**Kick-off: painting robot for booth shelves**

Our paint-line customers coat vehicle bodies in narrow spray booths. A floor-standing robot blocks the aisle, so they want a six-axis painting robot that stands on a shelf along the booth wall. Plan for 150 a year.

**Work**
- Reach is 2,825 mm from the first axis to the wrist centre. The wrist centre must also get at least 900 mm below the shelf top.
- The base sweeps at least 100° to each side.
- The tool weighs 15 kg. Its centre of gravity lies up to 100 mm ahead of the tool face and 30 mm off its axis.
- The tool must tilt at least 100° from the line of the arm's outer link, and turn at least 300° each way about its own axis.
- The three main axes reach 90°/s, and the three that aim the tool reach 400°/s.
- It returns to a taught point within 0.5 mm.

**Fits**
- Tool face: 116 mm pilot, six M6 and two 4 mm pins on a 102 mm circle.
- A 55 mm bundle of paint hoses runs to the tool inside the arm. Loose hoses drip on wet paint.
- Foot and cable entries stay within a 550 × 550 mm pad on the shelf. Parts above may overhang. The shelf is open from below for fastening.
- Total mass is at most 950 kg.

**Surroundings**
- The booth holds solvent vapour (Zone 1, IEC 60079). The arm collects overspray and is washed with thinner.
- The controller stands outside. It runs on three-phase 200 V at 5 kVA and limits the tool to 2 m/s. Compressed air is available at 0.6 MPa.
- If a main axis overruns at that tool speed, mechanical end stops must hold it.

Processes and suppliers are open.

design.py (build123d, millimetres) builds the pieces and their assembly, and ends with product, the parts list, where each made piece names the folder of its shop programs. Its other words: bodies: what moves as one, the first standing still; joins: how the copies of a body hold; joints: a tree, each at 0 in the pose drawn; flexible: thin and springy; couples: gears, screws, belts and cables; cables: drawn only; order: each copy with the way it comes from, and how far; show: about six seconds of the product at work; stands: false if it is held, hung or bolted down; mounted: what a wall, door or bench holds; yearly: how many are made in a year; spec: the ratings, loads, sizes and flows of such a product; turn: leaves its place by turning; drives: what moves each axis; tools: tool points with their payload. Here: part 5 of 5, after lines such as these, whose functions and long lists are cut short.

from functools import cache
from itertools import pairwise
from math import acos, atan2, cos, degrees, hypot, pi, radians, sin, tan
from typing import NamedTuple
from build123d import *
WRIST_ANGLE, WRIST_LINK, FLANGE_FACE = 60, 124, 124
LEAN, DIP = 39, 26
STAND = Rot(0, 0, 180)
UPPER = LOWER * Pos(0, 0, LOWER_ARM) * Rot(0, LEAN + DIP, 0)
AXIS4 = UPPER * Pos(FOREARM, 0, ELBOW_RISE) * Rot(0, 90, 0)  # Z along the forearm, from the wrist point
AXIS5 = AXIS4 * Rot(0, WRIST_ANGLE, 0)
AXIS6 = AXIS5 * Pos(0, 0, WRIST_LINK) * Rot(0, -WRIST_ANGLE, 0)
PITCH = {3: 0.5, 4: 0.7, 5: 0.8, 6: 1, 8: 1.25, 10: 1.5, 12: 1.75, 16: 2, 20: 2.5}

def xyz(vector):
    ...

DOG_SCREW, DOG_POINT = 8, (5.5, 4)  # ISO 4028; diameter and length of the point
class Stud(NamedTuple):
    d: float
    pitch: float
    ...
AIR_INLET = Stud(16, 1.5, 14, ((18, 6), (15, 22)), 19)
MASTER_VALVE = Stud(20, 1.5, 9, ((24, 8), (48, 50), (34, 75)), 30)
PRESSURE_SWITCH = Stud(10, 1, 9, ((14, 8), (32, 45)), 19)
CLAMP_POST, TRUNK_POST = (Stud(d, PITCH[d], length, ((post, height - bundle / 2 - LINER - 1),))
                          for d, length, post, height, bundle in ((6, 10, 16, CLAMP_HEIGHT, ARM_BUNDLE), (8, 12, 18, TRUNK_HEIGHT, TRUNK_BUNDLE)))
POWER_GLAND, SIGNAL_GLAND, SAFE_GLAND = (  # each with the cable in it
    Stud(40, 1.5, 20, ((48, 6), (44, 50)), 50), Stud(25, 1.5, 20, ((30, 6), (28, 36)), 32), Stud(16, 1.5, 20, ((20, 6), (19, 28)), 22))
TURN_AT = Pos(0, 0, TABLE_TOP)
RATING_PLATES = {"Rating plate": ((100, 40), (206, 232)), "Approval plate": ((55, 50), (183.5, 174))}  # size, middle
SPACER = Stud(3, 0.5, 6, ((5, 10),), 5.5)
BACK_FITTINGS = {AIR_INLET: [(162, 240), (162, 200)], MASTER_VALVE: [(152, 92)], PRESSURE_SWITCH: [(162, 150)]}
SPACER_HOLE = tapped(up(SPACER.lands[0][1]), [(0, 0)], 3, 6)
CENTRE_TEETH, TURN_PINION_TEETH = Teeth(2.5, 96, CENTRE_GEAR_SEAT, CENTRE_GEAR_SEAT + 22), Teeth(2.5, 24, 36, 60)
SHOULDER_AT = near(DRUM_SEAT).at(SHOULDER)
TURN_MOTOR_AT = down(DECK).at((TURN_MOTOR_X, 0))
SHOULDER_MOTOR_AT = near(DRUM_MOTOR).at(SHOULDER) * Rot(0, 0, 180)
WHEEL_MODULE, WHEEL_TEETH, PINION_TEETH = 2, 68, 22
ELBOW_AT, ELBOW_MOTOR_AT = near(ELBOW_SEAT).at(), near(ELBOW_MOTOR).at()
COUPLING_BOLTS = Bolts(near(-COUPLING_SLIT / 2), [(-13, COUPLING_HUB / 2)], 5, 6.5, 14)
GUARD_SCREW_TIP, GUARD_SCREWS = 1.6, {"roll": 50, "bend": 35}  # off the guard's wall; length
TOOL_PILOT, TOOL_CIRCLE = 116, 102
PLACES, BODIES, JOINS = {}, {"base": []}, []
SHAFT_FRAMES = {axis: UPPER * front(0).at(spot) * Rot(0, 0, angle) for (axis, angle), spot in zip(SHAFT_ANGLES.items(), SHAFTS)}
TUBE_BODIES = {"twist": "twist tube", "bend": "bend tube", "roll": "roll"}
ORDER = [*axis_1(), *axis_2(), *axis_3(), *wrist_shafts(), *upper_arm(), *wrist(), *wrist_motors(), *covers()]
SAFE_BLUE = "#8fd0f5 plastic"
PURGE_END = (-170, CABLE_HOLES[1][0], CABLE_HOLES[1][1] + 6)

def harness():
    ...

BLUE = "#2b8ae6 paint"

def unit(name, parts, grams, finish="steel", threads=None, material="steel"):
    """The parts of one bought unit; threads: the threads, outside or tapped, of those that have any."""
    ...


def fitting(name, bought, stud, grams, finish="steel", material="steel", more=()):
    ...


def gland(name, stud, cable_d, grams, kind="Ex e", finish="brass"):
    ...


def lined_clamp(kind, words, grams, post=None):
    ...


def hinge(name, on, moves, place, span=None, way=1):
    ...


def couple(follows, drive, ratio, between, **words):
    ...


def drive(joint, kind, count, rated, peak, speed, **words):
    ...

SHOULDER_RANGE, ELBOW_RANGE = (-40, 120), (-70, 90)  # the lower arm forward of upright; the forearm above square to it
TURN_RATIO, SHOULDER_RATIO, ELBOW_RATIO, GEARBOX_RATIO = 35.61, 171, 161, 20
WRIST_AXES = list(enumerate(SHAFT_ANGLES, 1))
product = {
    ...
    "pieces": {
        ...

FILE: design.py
        **{name: entry for length in GUARD_SCREWS.values() for name, entry in fitting(
            f"Guard screw {length}", f"dog-point set screw ISO 4028 M8x{length}", Stud(DOG_SCREW, PITCH[DOG_SCREW], length - DOG_POINT[1], ()), round(0.3 * length), BLUE).items()},
        **unit("clamp hub for jaw coupling size 19, bore 14 with keyway", ["Coupling hub"], [55], "aluminium", {"Coupling hub": COUPLING_BOLTS.tapped(9).threads()}, "aluminium"),
        **unit("preloaded spider for jaw coupling size 19, 72 Shore D, 30 N m rated, 60 peak", ["Coupling spider"], [8], "grey plastic", material="TPU"),
        **unit("shim ring DIN 988 22 x 32 x 1.4", ["Front shim"], [4.5]),
        "Circlip": {"bought": "circlip DIN 471 20 x 1.2", "finish": "blackened steel", "material": "spring steel", "grams": 1.3, "flexible": True},
        **gland("Power gland", POWER_GLAND, "22 to 32", 300), **gland("Signal gland", SIGNAL_GLAND, "11 to 17", 110),
        **gland("Safe gland", SAFE_GLAND, "4 to 8", 50, "light blue Ex i", SAFE_BLUE),
        **lined_clamp("Harness", "23 to 26 mm bundles, on a post with M6", 110, CLAMP_POST), **lined_clamp("Trunk", "37 to 42 mm bundles, on a post with M8", 150, TRUNK_POST),
        **lined_clamp("Deck", "37 to 42 mm bundles, on a cranked foot", 280),
        **{name: entry for name, (size, _) in RATING_PLATES.items() for name, entry in unit(
            f"self-adhesive aluminium plate {size[0]} x {size[1]} x 0.8", [name], [round(size[0] * size[1] / 460)], "#1c5f96 paint", material="aluminium").items()},
        **fitting("Air inlet", "push-in bulkhead union for 8 mm tube, 10 bar, M16 x 1.5 with seal", AIR_INLET, 40),
        **fitting("Master valve", "air-piloted purge exhaust valve with Ex ia flow switch, 6.5 bar, pilot port for 8 mm tube, M20 with seal", MASTER_VALVE, 350, "aluminium", "aluminium"),
        **fitting("Pressure switch", "Ex ia differential pressure switch 5 to 50 mbar, M10x1 with seal", PRESSURE_SWITCH, 110),
        **fitting("Spacer", "hexagon spacer M3 x 10, male and female", SPACER, 2, "brass", "brass", SPACER_HOLE.threads()),
        **unit("keyed and latched modular power connector, 600 V: 6 poles of 100 A, 6 of 40 A, 24 of 16 A, and earth", ["Power block", "Power plug"], [380, 300], "grey plastic", material="PA6"),
        **unit("keyed and latched modular signal connector, 50 V: 48 poles of 5 A with screens", ["Terminal block", "Terminal plug"], [240, 180], "grey plastic", material="PA6"),
        **unit("keyed and latched Ex i connector, 30 V: 4 poles, 6 mm between its two circuits", ["Safe block", "Safe plug"], [35, 15], SAFE_BLUE, material="PA6"),
        **unit("lithium battery pack 3.6 V 4.8 Ah in its case, with fuse and keyed plug", ["Battery"], [90], "black plastic", material="ABS"),
        **unit("parallel key DIN 6885 A 5 x 5 x 14", ["Key 5x5x14"], [2.5]), **unit("parallel key DIN 6885 A 6 x 6 x 28", ["Key 6x6x28"], [8]),
        **unit("parallel key DIN 6885-3 A 5 x 3 x 12", ["Key 5x3x12"], [1.3]),
        "Earth washer": {"bought": "ISO7089 M6"}, **{name: {"bought": f"ISO2338 {name.split()[-1]}"} for name in PLACES if name.startswith("Dowel")},
        **{name: {"bought": f"{'ISO4026' if name.startswith('Set') else 'ISO4762'} {name.split()[-1]}", "finish": BLUE if name.startswith("Cover") else "blackened steel"}
           for name in PLACES if "screw m" in name.lower()}},
    "bodies": BODIES, "joins": JOINS,

    "joints": [  # as on any such arm, the controller also limits axes 2 and 3 together, so that the wrist stays clear of the pedestal
        hinge("turn", "base", "head", STAND * TURN_AT, [-120, 120]),
        hinge("shoulder", "head", "lower arm", STAND * SHOULDER_AT, [end + LEAN for end in SHOULDER_RANGE]),
        hinge("elbow", "lower arm", "upper arm", UPPER * ELBOW_AT, [end + LEAN + DIP for end in ELBOW_RANGE], -1),
        hinge("roll", "upper arm", "roll", AXIS4, [-360, 360]), hinge("bend", "roll", "bend", AXIS5, [-360, 360]), hinge("twist", "bend", "twist", AXIS6, [-360, 360]),
        hinge("centre gear", "head", "centre gear", STAND * TURN_AT), hinge("turn rotor", "head", "turn rotor", STAND * TURN_MOTOR_AT, way=-1),
        hinge("shoulder rotor", "head", "shoulder rotor", STAND * SHOULDER_MOTOR_AT), hinge("elbow rotor", "upper arm", "elbow rotor", UPPER * ELBOW_MOTOR_AT),
        hinge("bend tube", "upper arm", "bend tube", AXIS4), hinge("twist tube", "upper arm", "twist tube", AXIS4), hinge("link tube", "bend", "link tube", AXIS5),
        *(hinge(f"{axis} {part}", "upper arm", f"{axis} {part}", frame) for axis, frame in SHAFT_FRAMES.items() for part in ("shaft", "rotor"))],
    "couples": [
        couple("centre gear", "turn", TURN_RATIO - 1, ["Turn reducer sleeve-1", "Turn reducer carrier-1"], unit=True),
        couple("turn rotor", "centre gear", -CENTRE_TEETH.count / TURN_PINION_TEETH.count, ["Turn pinion-1", "Centre gear-1"]),
        couple("shoulder rotor", "shoulder", SHOULDER_RATIO, ["Shoulder reducer input gear-1", "Shoulder reducer carrier-1"], unit=True),
        couple("elbow rotor", "elbow", ELBOW_RATIO, ["Elbow reducer input gear-1", "Elbow reducer carrier-1"], unit=True),
        couple("bend tube", "bend", 1, ["Outer bevel gear-1", "Outer bevel gear-2"]),
        couple("link tube", "twist", 1, ["Inner bevel gear-3", "Inner bevel gear-4"]), couple("twist tube", "link tube", 1, ["Inner bevel gear-1", "Inner bevel gear-2"]),
        *(couple(f"{axis} shaft", TUBE_BODIES[axis], -WHEEL_TEETH / PINION_TEETH, [f"Pinion-{k}", f"{axis.capitalize()} wheel-1"]) for k, axis in WRIST_AXES),
        *(couple(f"{axis} rotor", f"{axis} shaft", GEARBOX_RATIO, [f"Wrist gearbox input-{k}", f"Wrist gearbox output-{k}"], unit=True) for k, axis in WRIST_AXES)],
    "drives": [
        drive("turn", "Main", 1, 2900, 7400, 100), drive("shoulder", "Main", 2, 3100, 7800, 100), drive("elbow", "Elbow", 1, 1070, 2690, 110),
        # The controller limits the wrist motors to 2.2 N m, so that no gearbox gives more than its 44 N m
        drive("roll", "Wrist", 3, 62, 107, 450), drive("bend", "Wrist", 2, 60, 104, 450, **{"with": "roll"}), drive("twist", "Wrist", 1, 57, 100, 550, **{"with": "bend"})],
    "tools": [{"on": "Tool flange-1", "at": xyz((AXIS6 * Pos(0, 0, FLANGE_FACE)).position), "payload_kg": 15}],
    # All rails come from the controller, which stands outside the booth on three-phase 200 V, 5 kVA, and holds the breaker and the fuses.
    # Its three cables enter by Ex glands and are plugged inside the purged room, so that no contact lies in the booth.
    # Motors: six servo amplifiers, 200 V; axes 1 and 2 take 33 A (84 peak; 10 mm2, 100 A poles), axis 3 11 A (28 peak; 1.5 mm2, 40 A poles),
    #   each wrist axis 2.8 A (4.9 peak, as limited; 0.5 mm2, 16 A poles). They reach the upper connector, and each motor by a cable of its own, with an earth core.
    # Earth: the power connector's frame bonds the back cover; the motors' cores the head and the upper arm; a wire each the pedestal and the lower arm.
    # Brakes: 24 V, 4 A in all, from the controller's six brake outputs, on two more cores of each motor's cable. They are applied without current.
    # Encoders: 5 V, 1.2 A in all, and a serial pair to each amplifier, by the lower connector and a screened cable each.
    # Encoder backup: 3.6 V, under 1 mA, from the battery through the battery board to the lower connector.
    # Pressure switch and flow switch: 8 V, 8 mA each, from two intrinsically safe barriers in the controller, by the light blue cable (two screened pairs) and
    #   connector, which carry nothing else. No other rail of the controller's is live until the flow switch has proved the purge; the pressure switch and the two
    #   stop buttons at the controller open both motor contactors. So does its safety-rated speed monitor once the tool exceeds 2 m/s, and it sets the brakes.
    # Air: one inlet feeds purge air to the far ends, the motor box and the shoulder cap, from where it flows back to the master valve; the other pilots that valve.
    "cables": harness(),
    "order": ORDER,
    "show": [
        {"move": {"turn": -60, "shoulder": 55, "elbow": 70, "roll": 60, "bend": -70, "twist": 40}, "seconds": 1.3},
        {"move": {"turn": 62, "roll": -60, "bend": 70, "twist": -40}, "seconds": 1.6},
        {"move": {"shoulder": 80, "elbow": 78, "twist": 90}, "seconds": 0.6},
        {"move": {"turn": -60, "roll": 60, "bend": -70, "twist": 180}, "seconds": 1.6},
        {"move": {"turn": 0, "shoulder": 0, "elbow": 0, "roll": 0, "bend": 0, "twist": 0}, "seconds": 1.3}],
    "stands": False, "mounted": ["Pedestal-1"],
    "spec": {"grams": 820000, "volts": 200, "watts": 5000, "mates": [["Tool flange-1", f"PCD {TOOL_CIRCLE}"]],
             "flows": [{"of": "air", "bar": 0.05, "in": xyz((UPPER * Pos(PURGE_END)).position), "out": xyz((STAND * Pos(-250, *BACK_FITTINGS[MASTER_VALVE][0])).position), "bore": 8}]}}
